Makers of optical transceivers need to solder small photonic chips onto a carrier wafer, one at a time, with each chip aligned to waveguides already on the carrier. By hand under a microscope this is slow and spoils parts. They need an automatic die bonder that takes chips from a diced wafer, places them and solders them with gold-tin, which melts at 280 °C. Joints already made on the same carrier must not melt again.

The machine stands in a cleanroom with people and trolleys passing. One operator loads it, without goggles or other protective gear, and must not be able to touch hot or moving parts. It works two shifts. This is a premium product: accuracy and uptime come before price.

The maker is a small builder of precision machines, selling 12 a year. That number pays for no moulds or casting patterns, and large sheets do not fit its deburring tumbler.

| Item | Target or limit |
|---|---|
| Chip supply | 200 mm wafer on film frame: bore 250, outside 296, flats 276, 1.2 mm thick; chips 6 x 6 mm |
| Carrier | 150 mm wafer, 0.675 mm thick, one flat |
| Placement | within ±2 µm |
| Bond force | 0.2 to 15 N; 15 N for 5 s per joint |
| Output | 120 bonds an hour |
| Floor space, closed | 2.5 m wide with operator's console, 1.6 m deep |
| Ceiling | 2.5 m, in every working state |
| Mass | 2300 kg at most |
| Mains | one 230 V, 16 A socket |
| House supplies | air 5.5 bar, vacuum -0.8 bar, nitrogen |
| Opening and closing for loading | 50 N at the hand |
| Panels removed for routine service | 12 kg each |

# The design

**What two micrometres allow**

I start with drift, because it can use up the placement target before anything moves. The camera that measures a bond site and the head that lands there cannot share one spot. I put them 80 mm apart. One kelvin stretches 80 mm of aluminium by 1.8 µm, steel by 1.0 µm and granite by about 0.5 µm. So cameras and axes mount on granite: a base of 785 x 1560 x 250 mm, two pillars, and a beam of 220 x 300 mm across them. At 2.9 t/m³ that is 1.2 t. A base 400 mm thick would add 0.53 t and break the mass limit.

Trolleys rule out standing the stone on the floor frame directly. Four air springs carry it. Stone and axes weigh about 1.35 t, or 3.3 kN per spring on average; each gives 5.8 kN at 5.5 bar. The cabinet bolts only to the welded base frame, so a slammed door reaches the stone only through the air springs, the sprung height probes and the cables. Pins with 5 mm of play keep the stone from wandering.

**Two tables, side by side**

A wafer station with its travel takes about 0.94 m front to back. Two in line would need 1.9 m, over the 1.6 m allowed, so wafer and carrier tables stand side by side under the beam.

Bond point and alignment camera lie 40 mm either side of the carrier table's middle. Sites reach 70 mm from the carrier's centre, so the table needs 110 mm each way. I give both tables ±152 mm in x and y, which also brings the nest forward for loading. Ironless linear motors drive them. The lower axis moves about 30 kg, so 58 N gives 2 m/s² and a 6.25 mm chip step takes about 0.11 s.

Something must reach each wafer from below: needles for the chips, heat for the joint. A table with a hole through both axes would need 304 + 30 = 334 mm clear, with guides round it and beside the open wafers. I carry ring and chuck on arms reaching 340 mm forward instead. The drives then lie behind and below the wafers, but the arms bend, as the check shows.

**Moving the chip**

The bond head could fetch chips itself, but that is 680 mm each way, and it would be away while a joint freezes. I split the job. A pick arm of 170 mm radius swings each chip half a turn onto a small vacuum stage, and the head travels only 340 mm from there to the bond point. The next chip can be fetched during soldering.

Both lifts use 8 x 2 ball screws with braked servos, since a vertical linear motor needs a counterweight or a clamp on the slide to hold its load when power fails. The motor's 0.16 N m gives 2π x 0.16 / 0.002 = 500 N before friction.

A screw is too coarse for 0.2 N, so the last ±0.5 mm belongs to a voice coil on the collet's axis. Four beryllium copper strips, 0.3 mm thick and 48 mm free, guide it without friction. Together they add about 0.4 N/mm. The coil is 12 mm long over a 7 mm pole, so the pole stays covered at both ends of travel. It gives 14 N/A.

**Melting one joint only**

Heating the whole carrier past 280 °C melts its neighbours. A heated collet would put a changing temperature into the most accurate part of the machine. I hold the carrier at up to 275 °C and add the last step locally, with a 50 W laser from below through a quartz window. A small shoe floods the site with nitrogen.

The chuck is Invar. An aluminium recess of 168 mm would grow about 1 mm over 250 K, more than the window's centring O-ring can follow. Each kelvin in the 340 mm aluminium arm moves the site by 7.8 µm, so steatite spacers, a stainless steel shield and water channels keep the heat out of it.

**Closing it in**

The laser decides the cabinet: steel walls, seals, two bought guard windows, and coded switches on all seven guards that open. The hood and the two upper side panels, which are level with the chuck, also stay locked until it is below 50 °C. A fan unit with an H14 filter under the roof blows clean air through the hood onto the work.

The hood opens 60° and then reaches 2.23 m. At 90° its handle would reach 2.70 m and hit the ceiling. At 60° the front edge stands at 2.1 m, so a strap hangs down for closing, and two gas springs take most of the weight.

Each side has two service panels. One full-height panel would weigh 17 kg.

**Making twelve a year**

Nothing here justifies a mould. Stone is milled and lapped. Axis plates are milled from aluminium; where a plate has a datum rib, rib and rail seats are cut in one set-up. Round parts with fitted seats are turned. Frames are sawn tube, welded and powder coated. Sheets are laser cut, folded or rolled, and the large outer ones have their edges brushed because they do not fit the tumbler. I buy guides, motors, screws, bearings, cameras, laser, cooler, pneumatics, switchgear, locks and hinges. Rack units sit in two 19-inch bays at the front; drives and valves sit on a plate at the rear.

Assembly runs from the inside out. The frame is welded and levelled, then air springs and racks go in and the granite base is lowered. Ejector, optic stands and both tables follow while the top is open, then pillars and beam, transfer axis, head, pick arm and cameras. The electrical plate, cabinet, hood and rear covers close it.

**Check against the brief**

*Wafer and carrier sizes:* met. The ring seats the 296 mm frame and the nest takes the 150 mm wafer. A tongue that brings vacuum under the window shades a patch about 22 mm wide near the carrier's flat, so no joint can be heated there. The overview camera reaches sites only up to 42 mm from the centre on the side toward the wafer table. The buyer has yet to say whether joints are needed in these places; if so, it takes a vacuum feed that stays clear of the joints, as even a smaller tongue would shade some, and ±180 mm of table travel.

*Placement:* to be tested, and at risk at full force. The foremost site lies 355 mm in front of the arm's last screws. Taken as a plain 160 x 25 mm bar of that length, the chuck arm sinks 15 µm under 15 N and tilts 0.065 mrad. That moves the joint, 60 mm above the bar's middle, by about 4 µm. The arm's cut-out and the guides add to this. The head tilts too, as its lift has one guide block per rail; how far has to be worked out. The controller is to correct for it by force, which is not in the model yet: as the force builds up, it moves the carrier table back in step, so that the site does not slide under the chip. At the foremost site that takes about 0.27 µm per newton for the arm alone, a first value that the trial has to refine.

*Force:* 15 N is met by calculation. It takes 1.07 A and 17 W, which warms 18 g of copper by about 2.4 K/s. For 5 s in every 30 s the effective load is 6.1 N, against 7 N continuous. Holding 15 N for longer is not allowed. The 0.2 N end is to be tested.

*Neighbouring joints:* to be tested. With the carrier at 275 °C they are only 5 K below melting, and the laser's heat spreads. Before release I must calculate how warm the nearest joint gets, and lower the carrier's temperature to suit.

*Output:* to be tested. There are 30 s per bond, and the head's 340 mm trip takes about a second; heating and settling decide the rest. Each new carrier also waits while the chuck cools below 50 °C and heats up again. That time is still to be reckoned; if it is too long, the chuck needs its own cooling.

*Floor space:* met, 2.2 m wide with the console and 1.40 m deep from hood handle to mains inlet. *Ceiling:* met, 2.23 m.

*Mass:* met by estimate, about 2000 kg; to be weighed.

*Mains:* met. All nameplates together come to about 3.0 kW, or 13 A.

*House supplies:* met. Air, vacuum and nitrogen each have a bulkhead at the rear, and the air side is laid out for 5.5 bar.

*Opening force:* to be tested; I estimate 41 N to lift and 43 N to shut.

*Service panels:* met for the side panels. The larger side panel has 8.5 kg of sheet and about 0.5 kg of fittings. The rear covers weigh about 17 kg each; they come off for work on the drives, which I count as repair, and need two people. If the buyer, still to be asked, calls it routine, each must be split in two. Whether the filter can be changed with the roof in place is to be tested; roof and filter unit together weigh about 21 kg, so if it cannot, the roof needs a hatch.

*Protection without goggles:* to be tested. Interlocks and stray laser light, above all at the vents, must be checked on the first machine. The operator gets no key to the side panels. Their switches stop the drives but cannot cool the chuck, and at 275 °C it would burn a technician who reaches in. So each upper side panel has a guard lock like the hood's: its 10 mm bolt holds a steel keeper behind the panel even when the key is turned, and service there waits for the chuck to cool.

*Two shifts, cleanroom:* not shown; the life of guides, screws and moving cables must be calculated and the particle count measured.

*Cost:* not costed.

design.py (build123d, millimetres) builds the pieces and their assembly, and ends with product, the parts list, where each made piece names the folder of its shop programs. Its other words: bodies: what moves as one, the first standing still; joins: how the copies of a body hold; joints: a tree, each at 0 in the pose drawn; stops: copies that meet at the end of a range; loops: pins that close a linkage; couples: gears, screws, belts and cables; springs: their two ends; cables: drawn only; order: each copy with the way it comes from, and how far; show: about six seconds of the product at work; yearly: how many are made in a year; spec: the ratings, loads, sizes and flows of such a product; drives: what moves each axis; tools: tool points with their payload; tolerances: datums, sizes and fits that matter, by piece. Part 1 of 10:

FILE: design.py
"""High-precision die bonder: granite portal on air springs inside a laser-tight cabinet.

x runs from the front to the rear, y across (the operator's right is -y), z up.
"""
import heapq
import itertools
import math
from contextlib import contextmanager

from build123d import *


UP, DOWN, FRONT, REAR, LEFT, RIGHT = (0, 0, 1), (0, 0, -1), (-1, 0, 0), (1, 0, 0), (0, 1, 0), (0, -1, 0)
SIDES = {"right": -1, "left": 1}
CLEAR = {2: 2.4, 2.5: 2.9, 3: 3.4, 4: 4.5, 5: 5.5, 6: 6.6, 8: 9, 16: 20}
PITCH = {2: 0.4, 2.5: 0.45, 3: 0.5, 4: 0.7, 5: 0.8, 6: 1, 8: 1.25, 16: 2, 22: 1.5}
COUNTERBORE, SINK = {3: 6.5, 4: 8, 5: 10, 6: 11, 8: 15}, {4: 5, 5: 5.5, 6: 7, 8: 10}


def pm(half, middle=0):
    return (middle - half, middle + half)


def grid(*values):
    """Every combination of the given x, y and z."""
    return list(itertools.product(*(v if isinstance(v, (tuple, list)) else (v,) for v in values)))


def row(count, pitch, middle=0):
    return [middle + (k - (count - 1) / 2) * pitch for k in range(count)]


def circle(diameter, count, z, start=0):
    turns = [math.radians(start + k * 360 / count) for k in range(count)]
    return [(diameter / 2 * math.cos(a), diameter / 2 * math.sin(a), z) for a in turns]


def level(points, z):
    return [(p[0], p[1], z) for p in points]


def moved(place, points):
    return [tuple((place * Pos(*p)).position) for p in points]


def facing(origin, normal, right):
    return Plane(origin, x_dir=right, z_dir=normal).location


# ---- Cabinet
DEPTH, SKIRT_Z, TOP_Z, ARC_R = 1300, 80, 1780, 825
HALF_WIDTH = 845
SHEET, SHEET_BREAK = 2, 0.3
INNER_Y, ROOF_Z, ARC_Z = HALF_WIDTH - SHEET, TOP_Z - SHEET, TOP_Z - ARC_R
CHEEK_W, CHEEK_DEPTH = 110, 92
CHEEK_Y, BAY_Y = INNER_Y - CHEEK_W / 2, INNER_Y - CHEEK_W
POST, POST_WALL, HOOD_BAR_WALL = 30, 4, 3
POST_Y, FRONT_POST_X, REAR_POST_X = INNER_Y - POST / 2, 110, DEPTH - POST / 2
FRONT_POST_Z = (150, 1230)
FRONT_X = FRONT_POST_X - POST / 2 - SHEET
FRONT_SCREW_Z, REAR_SCREW_Z = row(5, 208, 764), row(5, 373, 930)
CABLE_PORT, SLEEVE_L = ((137, 174), (278, 335)), 20
WALL_EARTH = (1214, 182)

# ---- Side panels
PANEL_X, UPPER_Z, LOWER_Z, PANEL_R = (200, 1025), (790, 1575), (150, 660), 625
PANEL_MID = sum(PANEL_X) / 2
PANEL_GAP, FLANGE_IN, FLANGE_OUT, PANEL_TILT = 1.5, 15, 22, 12
FLANGE_BACK, SEAL_T, SEAL_INSET, TAB_T = 3 * SHEET, 3, (5, 14), 12
HANDLE_X, HANDLE_SIZE, HANDLE_CUT = pm(248, PANEL_MID), (94, 124), (76, 112)
TAB_X, TAB_RISE, TAB_PITCH = pm(250, PANEL_MID), 21, 30
EARTH_X, EARTH_RISE, EARTH_PITCH = 984, 49, 14
SWITCH_X, SWITCH_SIZE, SWITCH_PITCH, SWITCH_GAP = 983, (36, 26, 13), 22, 3
SWITCH_REACH, SWITCH_PLUG, SWITCH_TAB_T = 2 * SWITCH_SIZE[2] + SWITCH_GAP, 32, 6
LOCK_HOLE, LOCK_FLATS, LOCK_LENGTH, CAM_REACH = 22.5, 20.1, 18, 46
# Each lock: x, z and the direction of its cam, in degrees from +x toward +z.
PANELS = {
    "upper": {"z": UPPER_Z, "r": PANEL_R, "handle": 1100, "switch": 1482, "locks": [(450, 1384, 131), (983, 1532, 90)]},
    "lower": {"z": LOWER_Z, "r": 0, "handle": 403, "switch": 589, "locks": [(x, 608, 90) for x in TAB_X]},
}
VENT_SLOT, VENT_PITCH, VENT_COUNT, VENT_Z = (355, 5), 12.5, 9, 558.5
STOP_ANGLE, BUTTON_HOLE, BEACON_X, BEACON_LENS = 28.5, 22.3, 1177, (104, 157)

# ---- Front, hood, roof and rear
SILL_Z, LINTEL_Z, LEDGE_RAIL_Z, LEDGE_Z = 135, 623, 890, 919
FRONT_HALF, DOOR_HINGE_Y, DOOR_GAP = BAY_Y - 2, 680, 2
DOOR_Z, DOOR_HINGE_Z, DOOR_SWING, DOOR_EDGE, DOOR_EARTH = (152, 606), (230, 520), 126.5, 15, (640, 310)
DOOR_HANDLE_Y, DOOR_HANDLE_Z, DOOR_VENT_Z = 80, 465, 265
CATCH_Y, CATCH_PITCH, DOOR_SWITCH = 81, 38, (136, 591)
APRON_SCREW_Y, JAMB_SCREW_Y, SILL_SCREW_Y = (-706, -241, 241, 706), pm(706), pm(520)
RESET, RESET_DEPTH = (FRONT_X, -600, 820), 45
HINGE_RISE, HINGE_REACH, HINGE_PITCH = 8, 19, 30
HOOD_HINGE_X, HOOD_HINGE_Y, HOOD_SWING = 860, pm(620), 60
HOOD_HALF, HOOD_Z, RIB_Y, RIB_T, RIB_DEPTH = BAY_Y - 3, LEDGE_Z + 6, 699, 8, 40
HOOD_BAR_Z, HOOD_GRIP_Y, HOOD_SWITCH_Y, HOOD_BUFFER_Y = HOOD_Z + POST / 2, pm(150), -560, pm(650)
WINDOW_Y, WINDOW_W, WINDOW_ANGLES, WINDOW_T, WINDOW_LAP, WINDOW_TAPE = pm(320), 400, (14, 38), 4, 20, 1
HOOD_EARTH, DOUBLER_T, HOOD_MAGNET_X = (800, TOP_Z - 24), 6, SHEET + POST + RIB_T
HOOD_PIVOT, SHOULDER = (HOOD_HINGE_X, TOP_Z + HINGE_RISE), (8, 20)
QUADRANT_PIN, QUADRANT_W, QUADRANT_SLOT, STOP_LUG_Y = (-78, -78), 36, 9, RIB_Y + RIB_T / 2 + 2  # the pin from the pivot
HOOD_STOP = (HOOD_PIVOT[0] + QUADRANT_PIN[0], HOOD_PIVOT[1] + QUADRANT_PIN[1])
STRUT_FOOT, STRUT_HEAD = (772, 38), (800, 76)  # radius and angle on the arc
STRUT_Y, STRUT_TUBE, STRUT_GUIDE, STRUT_PISTON, STRUT_SPARE = BAY_Y - 15, 385, 30, 25, 6
ROOF_X = (HOOD_HINGE_X + 2, DEPTH)
ROOF_SCREWS = grid((HOOD_HINGE_X + HINGE_REACH, REAR_POST_X), row(3, 700), TOP_Z)
FILTER_X, FILTER_SIZE, FAN_Y = 1080, (340, 900, 150), pm(215)
FILTER_SCREWS, IONISER_SCREW_Y, IONISER_SEAT = grid(pm(155), pm(435), 0), pm(380), 16
LINER_T, LINER_R, LINER_REAR, LINER_ANGLES = 1.5, 788, (FILTER_X - FILTER_SIZE[0] / 2 - 6, ROOF_Z - FILTER_SIZE[2] + 6), (50, 41)
DIFFUSER_SLOT, DIFFUSER_ROWS, DIFFUSER_Y, IONISER_X = (8, 200), (row(6, 16), row(4, 16, 18)), row(4, 215), -35
SMALL_CLINCH_HOLE, LEDGE_SEAL, HINGE_SEAL, STRAP_PIN, STRAP = 5.4, (6, 8), (20, 12), (803, 34), (450, 19, 1.5)
GUARD_BOLT, GUARD_THROW, GUARD_LOCK_L = (54, 945), 12, 95
GUARD_LOCK = facing((GUARD_BOLT[0], RIB_Y - RIB_T / 2 - 3, GUARD_BOLT[1]), LEFT, REAR)
GUARD_LOCK_SCREWS = grid(0, GUARD_BOLT[1] - LEDGE_Z, (-15, 15 - GUARD_LOCK_L))
# An upper panel's guard lock: x of its front end, depth of its bolt under the wall's face, and height.
PANEL_LOCK, KEEPER, KEEPER_HOLE = (1008, 24, 1300), (6, 30, 36), 14
ROOF_EARTH, COVER_EARTH_Z, FLOOR_EARTH = (1160, 560), 630, (900, 130)
COVER_T, COVER_Y, COVER_Z, COVER_MID, COVER_VENT_Z = 1.5, INNER_Y / 2, 200, 990, (330, 1480)
COVER_SCREWS, COVER_CLEAR = grid(0, pm(POST_Y - COVER_Y), row(4, 480, COVER_MID)), INNER_Y - 2 * POST - 10
INLET_T, INLET_KEY_HOLE = 4, 12
INLETS = facing((DEPTH + INLET_T, 0, 152), REAR, LEFT)
MAINS_INLET_Y, NETWORK_Y, FRAME_EARTH_Y, BULKHEAD_Y = -380, -280, -470, {"air": 76, "vacuum": 330, "nitrogen": 450}
INLET_SCREWS, INLET_BODY, BULKHEAD_THREAD = grid(pm(23.5), pm(23.5), 5), (44, 30), (16, 1)  # IEC 60309, 16 A
EARTH_STUD, CLINCH_HOLE, TUBE_VENT = (6, 16), 6.4, 5
CONSOLE_Z, SCREEN, VESA = FRONT_SCREW_Z[-2:], facing((25, 290, 400), FRONT, RIGHT), grid(pm(37.5), pm(37.5), 0)  # VESA 75

# ---- Base frame
TUBE, TUBE_WALL, SILL_TUBE_H = 80, 4, 60
TUBE_CORNER = 1.5  # outer radius of hollow sections, in walls
FRAME_X, LEG_Y = (177, 989), 765
FOOT, FOOT_H, FOOT_PAD = 115, 70, 13
DECK_Z, HEAD_Z, BEARER_Z = SKIRT_Z + TUBE, 606, 460
MID_TUBE_X, BEARER_W, BEARER_WALL, PAD_T = 580, 160, 5, 12
BEARER_X, BEARER_Y = (FRAME_X[0] + TUBE / 2, FRAME_X[1] + TUBE / 2), LEG_Y + (TUBE - BEARER_W) / 2
LUG_Z, OUTRIGGER_Y, END_PLATE_PITCH = (230, 480), 600, 110
END_PLATE_SCREW_Y = [y + side for y in pm(OUTRIGGER_Y) for side in pm(END_PLATE_PITCH / 2)]
ISOLATORS, ISOLATOR_H, ISOLATOR_SCREWS = grid((330, 920), pm(720), BEARER_Z + TUBE + PAD_T), 98, [(k, k, 10) for k in pm(66)]
LEVELLER, LEVELLER_PITCH, LEVELLER_SIZE = (692, -LEG_Y - TUBE / 2, 498), 160, (190, 60, 18)
LEVELLER_PORTS, ISOLATOR_PORT, PORT_L = row(4, 30), (78, 0, 45), 10
PROBE_X, PROBE_Y, PROBE_H = {-1: (470, 790), 1: (600,)}, 35, PAD_T + ISOLATOR_H
TRAY, TRAY_Y, TRAY_X = (80, 55), 675, (200, FRAME_X[1] - TUBE / 2)
UPRIGHT, UPRIGHT_WALL, UPRIGHT_Y, UPRIGHT_Z = 40, 5, 500, (SKIRT_Z, 1450)

# ---- Racks (IEC 60297) and the air niche
U, RACK_W, RACK_HOLES, RACK_PANEL_T = 44.45, 482.6, 465.1, 3
RACK_X, RACK_REAR_X, RACK_Z = 178, 560, DECK_Z + 0.75
RACK_Y, NICHE_Y = 119 + RACK_W / 2, 98
RACK_POST_HOLES, TAPPED_STRIP = [z for unit in row(10, U) for z in row(3, 15.875, unit)], (12, 6)
RACK_DEPTH = {"Piezo controller": 320, "Computer": 450, "Laser supply": 450, "Laser cooler": 400, "Console switch": 130}
RACK_SCREW_Z = {1: (6.35, 38.1), 2: (U / 2, 1.5 * U), 3: (38.1, 95.25), 4: (38.1, 139.7)}
# Each unit: side, lowest height unit, height units.
RACK_UNITS = {"Piezo controller": (1, 0, 3), "Computer": (1, 3, 4), "Mains panel": (1, 7, 2), "Laser supply": (-1, 0, 4),
              "Laser cooler": (-1, 4, 3), "Gauge panel": (-1, 7, 2), "Console switch": (-1, 9, 1)}
MAIN_SWITCH, BREAKER_COVER, FUSE_LAMP, PANEL_EARTH = (183, 45), (95, 48), (26, 44), (220, 22)
INTERLOCK_Y, PRESSURE_SWITCHES = (19, 58), grid((-35, 23), 46)
INTERLOCK_LAMPS, KEY_SWITCHES = grid(-14, INTERLOCK_Y), grid(-41, INTERLOCK_Y)
# Each snap-in device: its panel, places, cut-out and depth.
PANEL_DEVICES = {"Main switch": ("Mains panel", [MAIN_SWITCH], (48, 48), 70), "Mains breaker": ("Mains panel", [BREAKER_COVER], (36, 46), 65),
                 "Fuse lamp": ("Mains panel", [FUSE_LAMP], (18, 18), 40), "Interlock lamp": ("Mains panel", INTERLOCK_LAMPS, (18, 18), 40),
                 "Laser key switch": ("Mains panel", KEY_SWITCHES[:1], (18, 18), 40), "Door key switch": ("Mains panel", KEY_SWITCHES[1:], (18, 18), 40),
                 "Vacuum switch": ("Gauge panel", PRESSURE_SWITCHES, (36, 36), 30)}
RACK_HANDLE_X, LASER_KEY_X, LASER_KEY_Y = pm(204), (-172, -123), (31, 82, 131)
NICHE_X, NICHE_TOP, NICHE_SCREWS, NICHE_FLOOR_SCREWS = 298, 531, grid(0, pm(71), 12), grid(-96, pm(52), SHEET)
NICHE_TOP_SCREW = (0, 0, 340)
AIR_BAR = 5.5
AIR_Z, AIR_VALVE_X, AIR_SCREWS = 394, (-33, 40), grid((-44, 63), 14, 53)
BOWL_PORT, GAUGE_PORT, SENSOR_PORT, SPARE_PORT = (-76, -22, 30), (-74, 0, 53), (5, 0, 53), (78, 2, 53)
EXHAUST_PORTS, COIL_PLUGS, SENSOR_PLUG = grid(AIR_VALVE_X, -34, 30), [(x, y, 44) for x, y in zip(AIR_VALVE_X, (70, 97))], (0, 92, 15)
G_EIGHTH, G_QUARTER, BOWL_THREAD, PORT_DEPTH = (9.73, 0.907), (13.16, 1.337), (28, 1.5), 7
AIR_PORTS, AIR_FITTING_L = {"inlet": (-76, 0, 0), "isolators": (5, 0, 0), "valves": (82, 0, 0)}, 22
CENTRE_DUCT, CENTRE_DUCT_SIZE, CENTRE_DUCT_SCREWS = (554, -9, 533), (500, 100), pm(200)
TEST_PLUGS = [((250, -77, 517), (0, 1, 0)), ((255, -62, 534), (0, 0.9, 0.4)), ((235, 68, 513), (0, -1, 0)), ((235, 66, 503), (0, -0.85, -0.5))]
SILL_RUN, CABLE_TIE_Y = (150, DECK_Z + 6), (160, 235, 455)
ROUND_COUPLING_L, ROUND_COUPLING_FLATS = 60, 14
ROUND_COUPLING = facing((NICHE_X - 8, -3, NICHE_TOP + ROUND_COUPLING_FLATS / 2), LEFT, REAR)
COUPLING_Y, COUPLING_LEAN = 62, Rot(0, 0, -18)
COUPLING_CLIP = facing((206, COUPLING_Y, 563), FRONT, RIGHT)
COUPLING = COUPLING_CLIP * COUPLING_LEAN

# ---- Electrical plate
PLATE_X, PLATE_Z, PLATE_SIZE = BEARER_X[1] + UPRIGHT, 850, (1200, 1160, 2.5)
ELECTRICS = facing((PLATE_X, 0, PLATE_Z), REAR, LEFT)
PLATE_SCREWS = grid(pm(UPRIGHT_Y), pm(560), PLATE_SIZE[2])
PLATE_FACE, PLATE_EARTH, SLING_HOLES = ELECTRICS * Pos(0, 0, PLATE_SIZE[2]), (-500, -400, 0), grid(pm(400), 548, 0)
DIN_ROWS, DUCT_ROWS, DIN_LENGTH, DIN_H, DIN_SCREW_X = (-330, 0, 330), (-490, -165, 165, 490), 940, 7.5, row(3, 450)
DUCT, DUCT_SLOT_PITCH, RISER_Y = 60, 20, 560
DUCT_X = PLATE_X + PLATE_SIZE[2] + DUCT / 2
DUCT_LENGTH, RISER_LENGTH = 2 * RISER_Y - DUCT, 2 * DUCT_ROWS[-1] + DUCT
MANIFOLD_FEEDS, MANIFOLD_OUTLETS = {"air": (-60, -38), "vacuum": (0, -38), "nitrogen": (-90, 20)}, row(9, DUCT_SLOT_PITCH, 10)
COLLET_OUTLETS, Y_FITTING = {"bond": 0, "pick": 1}, (4.5, 18)  # the ports' offset and floor
THROTTLED_OUTLETS = {"air slide up": 2, "air slide down": 3, "objective sleeve": 8}  # set to 200 mm/s each way, and 5 l/min
TERMINAL_PITCH, TERMINAL_WAYS, FUSE_WAYS, SLICE_W = 5.2, 38, 12, 12
REGULATOR_PORTS = grid(0, pm(20))
# Each device: its rail, its places along it, and its size.
SWITCHGEAR = {
    "Terminal strip": (0, (-330, 330), (200, 50, 42)),
    "Mains filter": (0, (-180,), (55, 110, 75)),
    "Circuit breaker": (0, row(6, 37, -30), (36, 85, 70)),
    "Contactor": (0, row(3, 46, 154), (45, 78, 90)),
    "End clamp": (1, (-434.5, -366.5, -233.5), (8, 46, 36)),
    "Logic supply": (1, (-400.5,), (60, 124, 117)),
    "Drive supply": (1, (-300,), (125, 124, 127)),
    "Safety relay": (1, (-205, -159), (45, 100, 115)),
    "Heater controller": (1, (-113,), (45, 100, 110)),
    "Motion controller": (1, (80,), (260, 100, 90)),
    "Valve manifold": (1, (BULKHEAD_Y["vacuum"],), (196, 105, 65)),
    "Nitrogen regulator": (1, (BULKHEAD_Y["nitrogen"],), (40, 90, 65)),
    "Bond amplifier": (2, (-440,), (55, 170, 130)),
    "Servo drive": (2, row(3, 210, -90), (165, 170, 130)),
    "Stepper drive": (2, (250,), (35, 120, 90)),
    "Fuse block": (2, (330,), (76, 90, 70)),
}
MANIFOLD_PORTS = grid(MANIFOLD_OUTLETS, SWITCHGEAR["Valve manifold"][2][1] / 2, DUCT / 2 - DIN_H)
AMPLIFIER, BOARD_SIZE, BOARD_SCREWS, STANDOFF = Pos(450, DIN_ROWS[2]), (120, 80, 2), grid(pm(54), pm(34), 0), (4.2, 18)
# Each plug on the amplifier board: its middle and its poles.
BOARD_PLUGS = {"supply": (-40, -32, 2), "command": (23.6, -32, 12), "needle coil": (7, 32, 2), "lights": (31, 32, 8)}

# ---- Granite
GRANITE_X, GRANITE_W, GRANITE_T = (230, 1015), 1560, 250
TABLE_Z = ISOLATORS[0][2] + ISOLATOR_H + GRANITE_T
BEAM_X, BEAM_D, BEAM_H, BEAM_Z = 556, 220, 300, 1320
BEAM_TOP, PILLAR_W, PILLAR_Y = BEAM_Z + BEAM_H / 2, 90, 735
PILLAR_H = BEAM_Z - BEAM_H / 2 - TABLE_Z
TIE_PITCH, TIE_LENGTH, TIE_DEPTH = 120, 630, 35
TIES = grid(pm(TIE_PITCH / 2, BEAM_X + BEAM_D / 2), pm(PILLAR_Y), TABLE_Z)
INSERT, TIE_INSERT, GLUE_GAP, STONE_BEVEL = (14, 25), (28, 50), 0.2, 3
BASE_EYES, BEAM_EYES = grid(pm(300, sum(GRANITE_X) / 2), pm(PILLAR_Y), TABLE_Z), grid(BEAM_X + BEAM_D / 2, pm(600), BEAM_TOP)  # for M16 eye bolts
RESTRAINT, RESTRAINT_X, RESTRAINT_Z, RESTRAINT_PLAY = (60, 15, 200), (470, 780), 700, 5
RESTRAINT_BORE, TRANSIT_SCREW_Z = (16 + 2 * RESTRAINT_PLAY, 50), 665

# ---- Stations along the work line
WORK_X, SEAT_Z, TIP_Z = 380, 1089, 1105
WAFER_Y, HANDOVER_Y, UP_CAMERA_Y, BOND_Y, ALIGN_Y, OVERVIEW_Y = 360, 20, -50, -320, -400, -470
PICK_Y, PICK_R = (WAFER_Y + HANDOVER_Y) / 2, (WAFER_Y - HANDOVER_Y) / 2
STANDS = [Pos(WORK_X, y, TABLE_Z) for y in (HANDOVER_Y, UP_CAMERA_Y, BOND_Y)]
CLAMP_W, CLAMP_SINK, STAND_FOOT_T, STAND_HEAD_Z, CAMERA_BRACKET_T = 50, 8, 20, (56, 80), 30
STAND_BORE, STAND_SCREWS, STAND_CLAMP = 30, grid(-66, pm(15), STAND_FOOT_T), (26, -CLAMP_W / 2, sum(STAND_HEAD_Z) / 2)
HANDOVER_FOOT_Z, UP_LENS_L, UP_LENS_TOP = 50, 100, 150
CAMERAS = [Pos(WORK_X, y, BEAM_TOP) for y in (WAFER_Y, ALIGN_Y, OVERVIEW_Y)]
LENS_D, LENS_Z, CAMERA_SCREWS, CAMERA_CLAMP = 40, (-265, 55), grid((210, 300), 0, CAMERA_BRACKET_T), (-32, -CLAMP_W / 2, CAMERA_BRACKET_T / 2)
C_MOUNT, LENS_THREAD = (25.4, 0.794), (26, 0.706)
FOCUS_STROKE = 0.5  # each way: from the substrate's face to the top of a bonded die
SLEEVE_D, SLEEVE_Z, SLEEVE_SCREW_Z, PURGE_PORT, PURGE_SPOT = 54, (-87, -36, -26), -31, (26, 0, -50), 11

# ---- Linear motor axes, each along its own x with z = 0 under the rails
PLATE_T, GUIDE_H, CARRIAGE = 20, 28, 220
RAIL, RAIL_PITCH, RAIL_END, RAIL_SINK, DATUM_RIB = 15, 60, 20, 5.3, (6, 2)
BLOCK_X, BLOCK_SCREWS = pm(75), grid(pm(13), pm(13), GUIDE_H)
TRACK_Y, TRACK_H, TRACK_SINK, MAGNET_PITCH = -39, 21, 8, 19
COIL_Y, COIL_L, SCALE_Y, READER_L = 16, 138, 45, 36
COIL_SCREWS, READER_SCREWS = grid(row(3, 60), COIL_Y, GUIDE_H), grid(pm(10), SCALE_Y, GUIDE_H)
STOP_BLOCK, STOP_SCREW_Y, BUFFER_L, BUFFER_Z = (15, 40, 42), pm(12), 10, 36
STOP_POST, STOP_STUD = (18, 26, 42), (8, 16)  # post, sleeve, height
TOOL_SCREWS = grid(pm(55), pm(58), 0)
TOOL_DOWELS, DOWEL, DOWEL_TIGHT, DOWEL_SLIP, DOWEL_DEPTH = grid(0, pm(58), 0), (4, 10), 3.98, 4.02, 7
STOREY = GUIDE_H + PLATE_T
LOWER_AXIS = {"kind": "Stage", "stroke": 152, "gauge": 300, "holes": 9, "track": 456}
UPPER_AXIS = {**LOWER_AXIS, "gauge": 170}
TRANSFER_AXIS = {"kind": "Transfer", "stroke": 202, "gauge": 170, "holes": 11, "track": 570}
STAGE_X, STAGE_L, STAGE_W, STAGE_SCREWS = 720, 580, 400, grid(row(3, 230), pm(183), 0)
STAGES = {"wafer": Pos(STAGE_X, WAFER_Y, TABLE_Z + PLATE_T), "substrate": Pos(STAGE_X, -WAFER_Y, TABLE_Z + PLATE_T)}
CROSSED = Rot(0, 0, 90)
TRANSFER_Y, TRANSFER_SIZE, TRANSFER_SCREWS = -130, (680, 260), grid(row(4, 200), pm(117), 0)
TRANSFER = facing((BEAM_X - PLATE_T, TRANSFER_Y, BEAM_Z), FRONT, LEFT)

# ---- Self-supporting flat cable loops. On a stage, y counts toward the middle of the machine.
LOOP_CABLE = 4
TROUGH_T, STAGE_HANGER_T, TRANSFER_HANGER_T, LOOP_H, LOOP_LANES = 3, 5, 6, 105, row(11, LOOP_CABLE)
CABLE_CLAMP, CABLE_CLAMP_SCREWS = (12, 55, 8.5), grid(0, pm(24), 0)
LOWER_LOOP_X, LOWER_LOOP_Y, LOWER_LOOP_Z = {-1: 236, 1: 266}, 183, 1 + TROUGH_T - PLATE_T
UPPER_LOOP, TROUGH_SCREWS, HANGER_SCREWS = (63, 136), grid(row(3, 270), 105, 0), grid(0, (24, 44), 0)
LEAD_SLOT_X, SADDLE_LEAD_X, MOTOR_LEADS = 93, (-30, -SCALE_Y), (COIL_L / 2, READER_L / 2, 15)
BASE_EARTH, SADDLE_EARTH = (183, -325, TROUGH_T), (LOWER_LOOP_X[1] - LOOP_LANES[0], UPPER_LOOP[1], TROUGH_T)
BEAM_FACE, TRANSFER_LOOP = Pos(BEAM_X - PLATE_T, TRANSFER_Y, BEAM_Z), (50, 88, BEAM_H / 2 + 4)
FOAM_TAPE = (50, 1)
BEAM_DUCT = (BEAM_X + BEAM_D - 35, 0, BEAM_TOP + FOAM_TAPE[1])
NOZZLE, NOZZLE_AT, NOZZLE_X, NOZZLE_PLATE_T = (10, 3), (BOND_Y - TRANSFER_Y, SEAT_Z + 13 - BEAM_Z), (-106, 8), 4
SHOE_W, SHOE_BORE, SHOE_Z, SHOE_FEED, SHOE_REACH = 36, 16, (3, 12, 19), (3.5, 6.5), BEAM_X - PLATE_T + NOZZLE_X[0] - WORK_X  # z = 0 on the chuck

# ---- Wafer ring and heated chuck, z = 0 on top of their arms
ARM_T, ARM_REACH = 25, STAGE_X - WORK_X
ARM_Z = TABLE_Z + PLATE_T + 2 * STOREY + ARM_T
SEAT = SEAT_Z - ARM_Z
ARM_SCREWS = moved(Pos(ARM_REACH, 0, 0), TOOL_SCREWS)
RING_BEARING, RING_SINK, RING_BORE, RING_D, EXPANDER_D = (254, 279.4, 12.7), 19, 228, 304, 240
RACE_CLAMP_T, RACE_NIP, RACE_SHOULDER, RACE_TOP = 4, 0.1, 8, RING_BEARING[2] - RING_SINK
OUTER_RACE_SCREWS, INNER_RACE_SCREWS = circle(292, 6, 0, 30), circle(241, 6, 0, 30)
FILM_FRAME, FRAME_SEAT, TAPE_T = (250, 296, 276, 1.2), SEAT - 6, 0.125  # film frame 200: bore, outside, flats, thickness
WAFER_T, DIE, DIE_PITCH = 0.725, 6, 6.25
CLAMP_RING_T, CLAMP_SCREWS, THUMB_SCREW, FRAME_NOTCH_Y = 4, circle(290, 4, 0), (4, 20), (-60.4, 63.5)
FRAME_PINS, PIN_HOLE, BEARING_GRIP = grid(-129.5, FRAME_NOTCH_Y, 0), 2.98, 0.03
FRAME_PIN_L = 18  # guides frame and clamp ring before the tape stretches
BELT_PITCH, BELT_Z, BELT_LINE, RING_TEETH, PULLEY_TEETH, PULLEY_X = 5, (3.5, 12.5), 0.57, 192, 16, 201.5
BELT_TOOTH, TOOTH_GAP, TOOTH_TIP_R = 3, (3.2, 2.2), 0.55  # belt and groove H5M, ISO 13050
RING_R, PULLEY_R = (teeth * BELT_PITCH / math.tau - BELT_LINE for teeth in (RING_TEETH, PULLEY_TEETH))
STEPPER_Z, STEPPER_SCREWS, STEPPER_FOOT, BELT_TAKE_UP = 27, grid(pm(15.5), pm(15.5), 0), grid(34, pm(15), 0), 4  # NEMA 17
CHUCK_SIZE, CHUCK_BORE, CHUCK_SCREWS, CHUCK_SINK = (220, 210, 20), 150, [(-97, 0, 0), *grid(95, pm(70), 0)], 10
JACK_THREAD, JACK_HOLE_DEPTH, JACK_Z, JACK_COLLAR, SHIELD_T = (12, 1), 10, (-6, 1.5, 7.5), (20, 17), 0.5
SPACER, DISC_STACK = (5.5, 14, SEAT - CHUCK_SIZE[2] - JACK_Z[2] - SHIELD_T), (5.2, 10, 2.4)
CHUCK_ARM_NOSE, GALLERY_D, GALLERY_X, GALLERY_Y = -125, 6, (-114, 125), pm(97)
WATER_PORTS, ARM_EARTH = grid(GALLERY_X[1], GALLERY_Y, 0), (165, -30, 0)
QUARTZ_D, QUARTZ_T, RETAINER_T, RETAINER_SCREWS = 166, 7.5, 0.5, circle(178, 4, 0, 45)
QUARTZ_RECESS, QUARTZ_CORD, QUARTZ_BED_T, FILM_HEATER_T, QUARTZ_NIP = QUARTZ_D + 2.4, 1.5, 0.5, 1, 0.04
LEAD_IN_ANGLE, LEAD_IN_L, LEAD_IN_R = 20, 1.5, 1  # for the window's O-ring, ISO 3601-2
LEAD_IN_FLARE = 2 * LEAD_IN_L * math.tan(math.radians(LEAD_IN_ANGLE))
QUARTZ_LEDGE = QUARTZ_NIP - QUARTZ_T - FILM_HEATER_T - QUARTZ_BED_T
SUBSTRATE, NEST_PLAY, TWEEZER_RELIEF, TWEEZER_SLOT = (150, 57.5, 0.675), 0.4, 2, (-62, 16, 0.4)  # SEMI M1: diameter, flat, thickness; the slot's end, width, depth
SUBSTRATE_FLAT = math.sqrt(SUBSTRATE[0] ** 2 - SUBSTRATE[1] ** 2) / 2
VACUUM_GROOVE, VACUUM_BORE, VACUUM_FEED, FEED_X, TONGUE = (96, 1.5, 0.3), 3.5, 2.5, 65, (68, 11)
FEED_SEAL, FEED_GLAND, STEM, STEM_SEAT, UNION = (3.55, 1.8), 7.4, (4, 0.5, 100), 6, (28, 11)
CHUCK_PORT, CHUCK_EARTH = (CHUCK_SIZE[0] / 2, 0, -14.5), (CHUCK_SIZE[0] / 2, -30, -CHUCK_SIZE[2] / 2)
HEATER, HEATER_Y, HEATER_SCREW_X = (6.5, 160), pm(93), 40
FILM_LEAD, FILM_LEAD_HOLE = (CHUCK_SIZE[0] / 2, 20, -6.5), 4.8

# ---- Ejector, z = 0 on the granite
EJECTOR = Pos(WORK_X, WAFER_Y, TABLE_Z)
EJECTOR_DROP, NEEDLE_LIFT, EJECTOR_TOP, EJECTOR_STEP = 80, 2, SEAT_Z - TABLE_Z - 0.1, 0.3
EJECTOR_WELL, EJECTOR_BLOCK_Z, EJECTOR_PORT_Z = (110, -25), (50, 100), 75
EJECTOR_X = (-67, -55, -30, -20)  # back of the plate, of the slide, of its table and of the block
EJECTOR_FOOT_T, EJECTOR_ELBOW = 30, EJECTOR * facing((0, -EJECTOR_X[3], EJECTOR_PORT_Z), LEFT, DOWN)
EJECTOR_FOOT_SCREWS, EJECTOR_PLATE_SCREWS = grid(-105, pm(20), EJECTOR_FOOT_T), grid(EJECTOR_X[1], pm(12), EJECTOR_FOOT_T / 2)
AIR_SLIDE_BORE, AIR_SLIDE_Z, SEAL_FRICTION = 16, (-105, 108), 0.1
AIR_SLIDE_THRUST, AIR_SLIDE_PORTS = AIR_BAR / 10 * math.pi * AIR_SLIDE_BORE ** 2 / 4, grid(sum(EJECTOR_X[1:3]) / 2, pm(12), AIR_SLIDE_Z[0])
AIR_SLIDE_SCREWS, AIR_TABLE_SCREWS = grid(EJECTOR_X[1], 0, (-90, 80)), grid(EJECTOR_X[3], pm(15), (64, 86))
HOUSING_SCREWS, ACTUATOR_SCREWS, NEEDLES, NEEDLE, NEEDLE_HOLE = circle(29, 3, 0), circle(29, 2, 0, 45), grid(pm(1), pm(1), 0), (0.7, 17), 1
NEEDLE_Z, NEEDLE_ROD, NEEDLE_FOOT, SEAL_GROOVE = EJECTOR_TOP - 0.2 - NEEDLE[1], 5, EJECTOR_BLOCK_Z[0] + 10, (15, 18.2, 0.8)
NEEDLE_WINDOW, NEEDLE_BUSH, NEEDLE_BUSH_HOLE, HOUSING_SPIGOT, SPIGOT_PLAY, TOMMY_HOLE = 4, (6, 10), 5.98, (18, 2.5), 0.03, 2

# ---- Ball screw lifts, each along its own x with z = 0 under the rails
LIFT_T, LIFT_SLIDE, LIFT_LEAD, LIFT_SCREW_Z, LIFT_DROP = 15, (80, 116), 2, 15, TIP_Z - SEAT_Z - 1
LIFT_AXIS = {"kind": "Lift", "stroke": 20, "gauge": 80, "holes": 3}
LIFT_STOP_X, LIFT_PLATE_FOOT, LIFT_W = LIFT_SLIDE[0] / 2 + LIFT_DROP + 2 + STOP_BLOCK[0] / 2, -90, 130
LIFT_TRAY_X, LIFT_TRAY_T, LIFT_TRAY_RIM = LIFT_PLATE_FOOT - 10, 1, 12
LIFT_TRAY = facing((LIFT_TRAY_X, 0, 0), REAR, UP)
MOTOR_BLOCK_X, MOTOR_BLOCK_SCREWS = (70, 130), grid((80, 110), pm(17), 0)
LIFT_BEARING, LIFT_BEARING_X, NUT_SCREWS = (6, 17, 9), 76, grid(0, pm(11.5), LIFT_SCREW_Z)
BEARING_FACE, RETAINER_THREAD, SPINDLE_THREAD = LIFT_BEARING_X + LIFT_BEARING[2], (22, 1), (6, 0.75)
BEARING_RETAINER_T, RETAINER_BORE_X, PIN_WRENCH_HOLE = 4, (BEARING_FACE - 2, BEARING_FACE + 5), 1.5
SERVO_SCREWS = circle(46, 2, 0, 45)  # 40 mm servo flange
SERVO = facing((MOTOR_BLOCK_X[1], 0, LIFT_SCREW_Z), REAR, LEFT)
LIFT_SCREWS, BRACKET_SCREWS = moved(CROSSED, TOOL_SCREWS), grid(pm(28), pm(15), GUIDE_H + LIFT_T)
PICK_LIFT_Y, PICK_SPACER_T, PICK_SPACER_SCREWS = 280, PLATE_T + STOREY, grid(pm(85), pm(40), 0)
HEAD_LIFT, PICK_LIFT = (facing((BEAM_X - PICK_SPACER_T - LIFT_T, y, BEAM_Z), FRONT, UP) for y in (TRANSFER_Y, PICK_LIFT_Y))
PICK_SPACER = facing((BEAM_X, PICK_LIFT_Y, BEAM_Z), FRONT, UP)
BRACKET_BACK, BRACKET_LEG = BEAM_X - PICK_SPACER_T - 2 * LIFT_T - GUIDE_H - WORK_X, 12
ROTARY, ROTARY_H, ROTARY_SCREWS, ROTOR_SCREWS = 70, 52, grid(pm(27), pm(27), 0), grid(0, pm(23), 0)
SHELF_SCREWS = grid(BRACKET_BACK, pm(16), LIFT_T / 2)
LIFT_DOWELS, BRACKET_DOWELS, SHELF_DOWELS = moved(CROSSED, TOOL_DOWELS), grid(pm(28), 0, GUIDE_H + LIFT_T), grid(BRACKET_BACK - BRACKET_LEG, pm(30), LIFT_T / 2)

# ---- Bond head and pick arm, z = 0 at the collet's tip
COLLET, HOLDER_Z, SET_SCREW_Z, NIPPLE_Z = (3.175, 19), (8, 32), 13, 22.5
COLLET_TIP, COLLET_BORE, HANDOVER_HOLE = (5, 4, 0.3), 1, 2  # the tip, and its vacuum cup across and deep: 1 N at -0.8 bar
HEAD_H, HEAD_W, HEAD_WALL, HEAD_WALL_Z, TOUCH = 94, 36, (24, 32), (27, 80), 0.5
COIL_SHELF_Z, MAGNET_SHELF_Z, STOP_PIN_Z = (32, 38), (68, 74), 71
FLEXURE, FLEXURE_Y, FLEXURE_X, FLEXURE_CLAMP_T = (64, 3, 0.3), pm(14.5), pm(28), 3
CUP, CUP_FLOOR, MAGNET, POLE, FORMER_BASE, SHELF_END = (40, 34.2), 5, (25, 10), (26, 7), 5.5, 20
COIL, COIL_TURNS, COIL_WIRE = (28, 33.4, 12), 420, 0.25  # 14 N/A, 14.5 ohms
CUP_H, CUP_SCREW_SINK, LEAD_GROOVE, NECK_W, FLEXURE_PASS = CUP_FLOOR + MAGNET[1] + POLE[1], 14.5, (10, 8), 22, (78, 88)
COIL_GAP, CUP_SPIGOT, FORMER_SPIGOT, MAGNET_SEAT, FLEXURE_HOLE = 0.4, (12, 1.5), (16, 1), (MAGNET[0] + 0.1, 0.5), 2.6
HEAD_READER_SCREWS = grid(HEAD_WALL[1], pm(10), 36)
PICK_ARM_T, PICK_GIVE = 10, 1
PICK_ROTOR_Z, HEAD_ROTOR_Z = TIP_Z - PICK_GIVE + HOLDER_Z[1] + PICK_ARM_T, TIP_Z + HEAD_H

# ---- Sprung end of the pick arm, z = 0 on top of the arm
PICK_ARM, PICK_TIP = Pos(WORK_X, PICK_Y, PICK_ROTOR_Z), Pos(-PICK_R, 0, -PICK_ARM_T - HOLDER_Z[1])
LEAF_X, LEAF_W, LEAF_T, LEAF_WEB = (-152, -124), 20, 0.3, 3  # both leaves give 1.9 N/mm
LEAF_BAR, LEAF_SCREW_Y, PICK_PIN, PICK_PIN_HOLE, PICK_PIN_DEPTH = (8, 4), pm(6), (4, 40), 3.98, 8
LEAF_SCREW_X = (LEAF_X[0] - LEAF_BAR[0] / 2, LEAF_X[1] + LEAF_BAR[0] / 2)
STRAIN_GAUGE = (LEAF_X[1] - 5, (LEAF_W - LEAF_WEB) / 2, LEAF_T)


# ======== Features. A size is a (from, to) pair, or a length that is centred on 0.

CUT = Mode.SUBTRACT


def span(size):
    return tuple(sorted(size)) if isinstance(size, tuple) else pm(size / 2)


def sketch_plane(along, at):
    return {"x": (Plane.YZ.offset(at), REAR), "y": (Plane.XZ.offset(-at), LEFT), "z": (Plane.XY.offset(at), UP)}[along]


def draw(sketch, corners):
    """Sketches an outline; a corner's third number is its radius."""
    Polygon(*[c[:2] for c in corners], align=None)
    for c in corners:
        if len(c) > 2 and c[2] > 0:
            fillet(sketch.vertices().sort_by_distance((c[0], c[1], 0))[0], c[2])


def prism(corners, size, along="z", mode=Mode.ADD):
    """Extrudes an outline."""
    start, end = span(size)
    plane, way = sketch_plane(along, start)
    with BuildSketch(plane) as outline:
        draw(outline, corners)
    extrude(outline.sketch, end - start, dir=way, mode=mode)


def pad(x, y, z, r=0, along="z", mode=Mode.ADD):
    """Extrudes a rectangle with corners of radius r."""
    sizes = {"x": x, "y": y, "z": z}
    length = sizes.pop(along)
    (u0, u1), (v0, v1) = map(span, sizes.values())
    prism([(u0, v0, r), (u1, v0, r), (u1, v1, r), (u0, v1, r)], length, along, mode)


def pocket(x, y, z, r=0, along="z"):
    pad(x, y, z, r, along, CUT)


def tube(x, y, z, wall, along):
    pad(x, y, z, TUBE_CORNER * wall, along)
    inside = [s if axis == along else (span(s)[0] + wall, span(s)[1] - wall) for axis, s in zip("xyz", (x, y, z))]
    pocket(*inside, wall / 2, along)


def folded(line, size, along, t=SHEET, bend=1):
    """Sheet bent at a radius of bend thicknesses; the metal lies left of the line."""
    inner, outer = bend * t, (bend + 1) * t
    points = [Vector(*p) for p in line]
    ways = [(b - a).normalized() for a, b in zip(points, points[1:])]
    near, far = [], []
    for p, a, b in zip(points, ways[:1] + ways, ways + ways[-1:]):
        turn = a.cross(b).Z
        q = p + Vector(-a.Y - b.Y, a.X + b.X) * (t / (1 + a.dot(b)))
        radii = (0, 0) if abs(turn) < 1e-6 else (outer, inner) if turn > 0 else (inner, outer)
        near.append((p.X, p.Y, radii[0]))
        far.append((q.X, q.Y, radii[1]))
    prism(near + far[::-1], size, along)


def bent_lip(reach, height, t):
    with BuildPart() as part:
        folded([(-2.5 * t, 0), (0, 0), (0, height)], reach, "y", t)
    return part.part


def edge_flange(middle, out, up, length, height, t=SHEET):
    """Folds a sheet's edge up, with a relief at each end; middle lies on the outer corner of the bend."""
    lip = bent_lip(length, height, t)
    with Locations(facing(middle, up, out)):
        Box(5 * t, length + 5 * t, 2 * t, mode=CUT)
        add(lip)


def break_edges(sheet, size, t=SHEET, open_hole=0):
    """Chamfers a sheet's cut edges on both faces, and of its round holes those of the diameter open_hole. A size of 0 leaves it as cut."""
    def across(edge):
        return edge.geom_type == GeomType.LINE and math.isclose(edge.length, t, abs_tol=1e-3)

    if size:
        cut_faces = sheet.faces().filter_by(lambda face: sum(map(across, face.edges())) > 1)
        mouths = sheet.edges().filter_by(GeomType.CIRCLE).filter_by(lambda edge: math.isclose(2 * edge.radius, open_hole))
        chamfer([edge for edge in cut_faces.edges() + mouths if not across(edge)], size)


def bosses(d, points, length, way=UP, mode=Mode.ADD):
    with Locations(*[Plane(p, z_dir=way).location for p in points]):
        Cylinder(d / 2, length, align=(Align.CENTER, Align.CENTER, Align.MIN), mode=mode)


def holes(d, points, depth, way=DOWN):
    bosses(d, points, depth, way, CUT)


def blind_hole(d, point, depth, way):
    """A hole that ends in a drill's point."""
    holes(d, [point], depth, way)
    with Locations(Plane(point, z_dir=way).offset(depth)):
        Cone(d / 2, 0, 0.3 * d, align=(Align.CENTER, Align.CENTER, Align.MIN), mode=CUT)


def screw_holes(m, points, depth, way=DOWN, sink=0):
    """Clearance holes for screws of size m, counterbored by sink."""
    holes(CLEAR[m], points, depth, way)
    if sink:
        holes(COUNTERBORE[m], points, sink, way)


def dowel_holes(d, points, way=DOWN):
    for point in points:
        blind_hole(d, point, DOWEL_DEPTH, way)


def disc(d, z, mode=Mode.ADD):
    bosses(d, [(0, 0, min(z))], max(z) - min(z), UP, mode)


def bore(d, z):
    disc(d, z, CUT)


def turned(profile, mode=Mode.ADD):
    """Revolves a profile of (diameter, z) about z; a corner's third number is its radius."""
    with BuildSketch(Plane.XZ) as half:
        draw(half, [(d / 2, *rest) for d, *rest in profile])
    revolve(half.sketch, Axis.Z, mode=mode)


def hexagon(flats, z, mode=Mode.ADD):
    prism([p[:2] for p in circle(flats / math.cos(math.pi / 6), 6, 0)], z, mode=mode)


def windows(size, points, through, along="z", r=0, mode=CUT):
    """A pattern of equal rectangles."""
    start, end = span(through)
    plane, way = sketch_plane(along, start)
    with BuildSketch(plane) as outline:
        RectangleRounded(*size, r) if r else Rectangle(*size)
    one = extrude(outline.sketch, end - start, dir=way, mode=Mode.PRIVATE)
    with Locations(*[plane.x_dir * u + plane.y_dir * v for u, v in points]):
        add(one, mode=mode)


def keys(size, points, z, r=0):
    windows(size, points, z, r=r, mode=Mode.ADD)


# ======== Bill of materials

PIECES = {}
STEEL, SHEET_STEEL, STAINLESS = "mild steel S235", "steel DC01", "stainless steel 304"
ALU, ALU_SHEET, ALU_PROFILE, TOOLING = "aluminium 6061-T6", "aluminium 5052-H32", "aluminium 6063-T6", "aluminium tooling plate"
GREY, WHITE, BLACK, ANODISED = "#b2b4b4 paint", "#dfe1de paint", "black plastic", "#26282b anodised"


def made(material, finish, *names, **more):
    for name in names:
        PIECES[name] = {"folder": name.lower().replace(" ", "_"), "material": material, "finish": finish, **more}


def bought(name, sold_as, finish, grams, *threads, **more):
    PIECES[name] = {"bought": sold_as, "finish": finish, **more}
    if grams:
        PIECES[name]["grams"] = grams
    if threads:
        PIECES[name]["threads"] = sum(threads, [])


def tapped(d, points, depth, way=DOWN, pitch=None, male=False):
    return [{"male": male, "d": d, "pitch": pitch or PITCH[d], "from": list(p), "to": list(Vector(p) + Vector(way) * depth)} for p in points]


def thread(d, z, pitch=None, male=True):
    """A thread on the piece's own axis."""
    return tapped(d, [(0, 0, z[0])], z[1] - z[0], UP, pitch, male)


# ======== Base frame

def make_wedge_mount():
    with BuildPart() as part:
        pad(FOOT, FOOT, (FOOT_PAD, FOOT_H), 4)
        for y in pm(FOOT / 2):  # seams of the sliding wedge
            prism([(-FOOT / 2, 26), (FOOT / 2, 30), (FOOT / 2, 31.5), (-FOOT / 2, 27.5)], pm(2, y), "y", CUT)
            prism([(-FOOT / 2, 46), (FOOT / 2, 42), (FOOT / 2, 43.5), (-FOOT / 2, 47.5)], pm(2, y), "y", CUT)
        holes(14, [(-FOOT / 2, 0, 37)], 12, REAR)
        disc(16, (FOOT_H, FOOT_H + 20))
    return part.part


def make_wedge_mount_pad():
    with BuildPart() as part:
        pad(FOOT, FOOT, (0, FOOT_PAD), 4)
    return part.part


def make_foot_plate():
    with BuildPart() as part:
        pad(FOOT, FOOT, (0, SKIRT_Z - FOOT_H), 5)
        bore(16, (0, SKIRT_Z - FOOT_H))
    return part.part


def make_front_leg():
    with BuildPart() as part:
        tube(TUBE, TUBE, (0, HEAD_Z + TUBE - SKIRT_Z), TUBE_WALL, "z")
    return part.part


def make_rear_leg():
    with BuildPart() as part:
        tube(TUBE, TUBE, (0, BEARER_Z - SKIRT_Z), TUBE_WALL, "z")
        holes(TUBE_VENT, [(TUBE / 2, 0, TUBE / 2)], TUBE_WALL, FRONT)
    return part.part


def make_cross_tube():
    with BuildPart() as part:
        tube(TUBE, 2 * LEG_Y - TUBE, TUBE, TUBE_WALL, "y")
        holes(TUBE_VENT, [(TUBE / 2, 0, 0)], TUBE_WALL, FRONT)
    return part.part


def make_sill_tube():
    with BuildPart() as part:
        tube(TUBE, 2 * LEG_Y - TUBE, (-SILL_TUBE_H, 0), TUBE_WALL, "y")
        holes(TUBE_VENT, [(TUBE / 2, 0, -SILL_TUBE_H / 2)], TUBE_WALL, FRONT)
        holes(4, moved(Pos(NICHE_X - FRAME_X[0], 0, -SHEET), NICHE_FLOOR_SCREWS), TUBE_WALL)
    return part.part


def make_side_tube():
    with BuildPart() as part:
        tube(FRAME_X[1] - FRAME_X[0] - TUBE, TUBE, TUBE, TUBE_WALL, "x")
        holes(TUBE_VENT, [(0, 0, TUBE / 2)], TUBE_WALL)
    return part.part

def make_bearer():
    with BuildPart() as part:
        tube((0, BEARER_X[1] - BEARER_X[0]), BEARER_W, (0, TUBE), BEARER_WALL, "x")
        holes(5, grid(pm(LEVELLER_PITCH / 2, LEVELLER[0] - BEARER_X[0]), -BEARER_W / 2, LEVELLER[2] - BEARER_Z), BEARER_WALL, LEFT)
        holes(8, [(x - BEARER_X[0], PROBE_Y, TUBE) for places in PROBE_X.values() for x in places], BEARER_WALL)
    return part.part


def make_isolator_pad():
    with BuildPart() as part:
        pad(170, 170, (-PAD_T, 0), 8)
        holes(8, level(ISOLATOR_SCREWS, 0), PAD_T)
    return part.part


def make_outrigger():
    with BuildPart() as part:
        tube((0, DEPTH - POST - PAD_T - BEARER_X[1]), TUBE, TUBE, TUBE_WALL, "x")
        holes(TUBE_VENT, [(TUBE / 2, 0, TUBE / 2)], TUBE_WALL)
    return part.part


def make_end_plate():
    with BuildPart() as part:
        pad((-PAD_T, 0), END_PLATE_PITCH + 30, (0, TUBE), 3, "x")
        holes(6, grid(0, pm(END_PLATE_PITCH / 2), POST / 2), PAD_T, FRONT)
    return part.part


def make_post_lug():
    with BuildPart() as part:
        pad((0, PAD_T), (-90, 13), 60, 3, "x")
        holes(8, [(0, 0, 0)], PAD_T, REAR)
    return part.part


def make_sill_pad():
    with BuildPart() as part:
        pad((0, PAD_T), 60, POST, 3, "x")
        holes(6, [(0, 0, 0)], PAD_T, REAR)
    return part.part


def make_upright():
    with BuildPart() as part:
        tube((-UPRIGHT, 0), UPRIGHT, tuple(z - PLATE_Z for z in UPRIGHT_Z), UPRIGHT_WALL, "z")
        holes(5, grid(0, 0, sorted({p[1] for p in PLATE_SCREWS})), UPRIGHT_WALL, FRONT)
    return part.part


def make_floor_sheet(edge_break=SHEET_BREAK):
    with BuildPart() as part:
        pad((FRAME_X[0], DEPTH - POST - 2), 2 * INNER_Y - 6, (-COVER_T, 0))
        windows((FOOT + 6, 2 * FOOT), grid(FRAME_X, pm(LEG_Y + FOOT / 2 - 3)), (-COVER_T, 0))
        holes(EARTH_STUD[0], level([FLOOR_EARTH], 0), COVER_T)
        break_edges(part, edge_break, COVER_T)
    return part.part


def make_rack_post():
    hole_y = RACK_Y - RACK_HOLES / 2 - NICHE_Y
    with BuildPart() as part:
        folded([(0, 37), (0, 0), (39, 0)], HEAD_Z - DECK_Z, "z")
        windows((9.5, 9.5), grid(hole_y, RACK_POST_HOLES), (0, SHEET), "x")
        windows((9.5, 9.5), grid(20, row(17, 25)), (0, SHEET), "y")
    return part.part


def make_rack_rail():
    with BuildPart() as part:
        folded([(0, 20), (0, 0), (60, 0)], RACK_REAR_X - RACK_X - 12, "x")
    return part.part


def make_niche_floor():
    with BuildPart() as part:
        folded([(-108, 0), (2 * SHEET, 0), (2 * SHEET, 24)], 2 * NICHE_Y - 2, "y")
        holes(4, NICHE_SCREWS, 2 * SHEET, REAR)
        screw_holes(4, NICHE_FLOOR_SCREWS, SHEET)
        windows((86, 26), grid(-108, pm(NICHE_Y)), (0, SHEET), r=2)  # ways for cables
    return part.part


def make_niche_back():
    top = NICHE_TOP - DECK_Z
    with BuildPart() as part:
        folded([(SHEET, 5), (SHEET, top), (-38, top), (-38, top - 21)], 2 * NICHE_Y - 2, "y")
        screw_holes(4, [*NICHE_SCREWS, NICHE_TOP_SCREW], SHEET, REAR)
        for d, points in ((CLINCH_HOLE, AIR_SCREWS), (22, AIR_PORTS.values())):
            holes(d, [(0, -u, AIR_Z + v - DECK_Z) for u, v, _ in points], SHEET, REAR)
    return part.part


def make_clinch_nut():
    with BuildPart() as part:
        turned([(5, -0.9), (CLINCH_HOLE, -0.9), (CLINCH_HOLE, 0), (8.7, 0), (8.7, 2), (5, 2)])
    return part.part


def make_duct_shelf():
    """Hangs between the inner rear rack posts and steadies the niche's back"""
    front, screw_z = NICHE_X + SHEET - CENTRE_DUCT[0], DECK_Z + NICHE_TOP_SCREW[2] - CENTRE_DUCT[2]
    with BuildPart() as part:
        folded([(NICHE_Y, -30), (NICHE_Y, 0), (-NICHE_Y, 0), (-NICHE_Y, -30)], (front, CENTRE_DUCT_SIZE[0] / 2), "x")
        edge_flange((front, 0, 0), FRONT, DOWN, 160, 9 - screw_z)
        holes(4, [(front, 0, screw_z)], SHEET, REAR)
        holes(4, grid(CENTRE_DUCT_SCREWS, CENTRE_DUCT[1], 0), SHEET)
    return part.part


def cable_tray(length, walls):
    """A floor with slots for ties; each wall is its side and its two ends"""
    width, height = TRAY
    with BuildPart() as part:
        pad(length, width, (0, COVER_T))
        for side, start, end in walls:
            edge_flange(((start + end) / 2, side * width / 2, 0), (0, side, 0), UP, end - start, height, COVER_T)
        windows((20, 5), grid(row(int(length // 120), 120), pm(22)), (0, COVER_T), r=2)
    return part.part


def make_side_tray():
    length = TRAY_X[1] - TRAY_X[0]
    return cable_tray(length, grid(pm(1), -length / 2, length / 2 - 10))


def make_cross_tray():
    end, gap = TRAY_Y + TRAY[0] / 2, TRAY[0] / 2 + 5
    return cable_tray(2 * end, [(1, gap - TRAY_Y, CENTRE_DUCT[1] - gap), (1, CENTRE_DUCT[1] + gap, TRAY_Y - gap),
                                (-1, -end, -RISER_Y - gap), (-1, gap - RISER_Y, RISER_Y - gap), (-1, RISER_Y + gap, end)])


def tube_plug(width, height, wall):
    """A ribbed plug that is knocked into the end of a hollow section"""
    inside = (width - 2 * wall, height - 2 * wall)
    with BuildPart() as part:
        pad(width, height, (0, 4), TUBE_CORNER * wall)
        pad(inside[0] - 3, inside[1] - 3, (-16, 0), wall / 2)
        for z in row(3, 5, -8):
            pad(*inside, pm(1, z), wall / 2)
        pocket(inside[0] - 7, inside[1] - 7, (-16, 0))
    return part.part


def make_leg_plug():
    return tube_plug(TUBE, TUBE, TUBE_WALL)


def make_bearer_plug():
    return tube_plug(BEARER_W, TUBE, BEARER_WALL)


def make_upright_plug():
    return tube_plug(UPRIGHT, UPRIGHT, UPRIGHT_WALL)


def make_post_plug():
    return tube_plug(POST, POST, POST_WALL)


def push_in_ports(hose, points, way=UP):
    """The collars of push-in ports that are part of a bought unit."""
    bosses(hose + 6, points, PORT_L, way)
    holes(hose, points, PORT_L, way)


def make_air_isolator():
    with BuildPart() as part:
        pad(160, 160, (0, 10), 12)
        turned([(0, 10), (156, 10), (156, 80), (130, 86), (110, 86), (110, ISOLATOR_H), (0, ISOLATOR_H)])
        screw_holes(8, ISOLATOR_SCREWS, 10)
        bosses(14, [ISOLATOR_PORT], 3, FRONT)
        push_in_ports(6, [ISOLATOR_PORT], REAR)
    return part.part


def make_level_controller():
    length, height, depth = LEVELLER_SIZE
    with BuildPart() as part:
        pad(length, height, (0, depth), 3)
        screw_holes(5, grid(pm(LEVELLER_PITCH / 2), 0, depth), depth, sink=SINK[5])
        push_in_ports(6, grid(LEVELLER_PORTS, height / 2, depth / 2), LEFT)
        push_in_ports(8, [(0, -height / 2, depth / 2)], RIGHT)
    return part.part
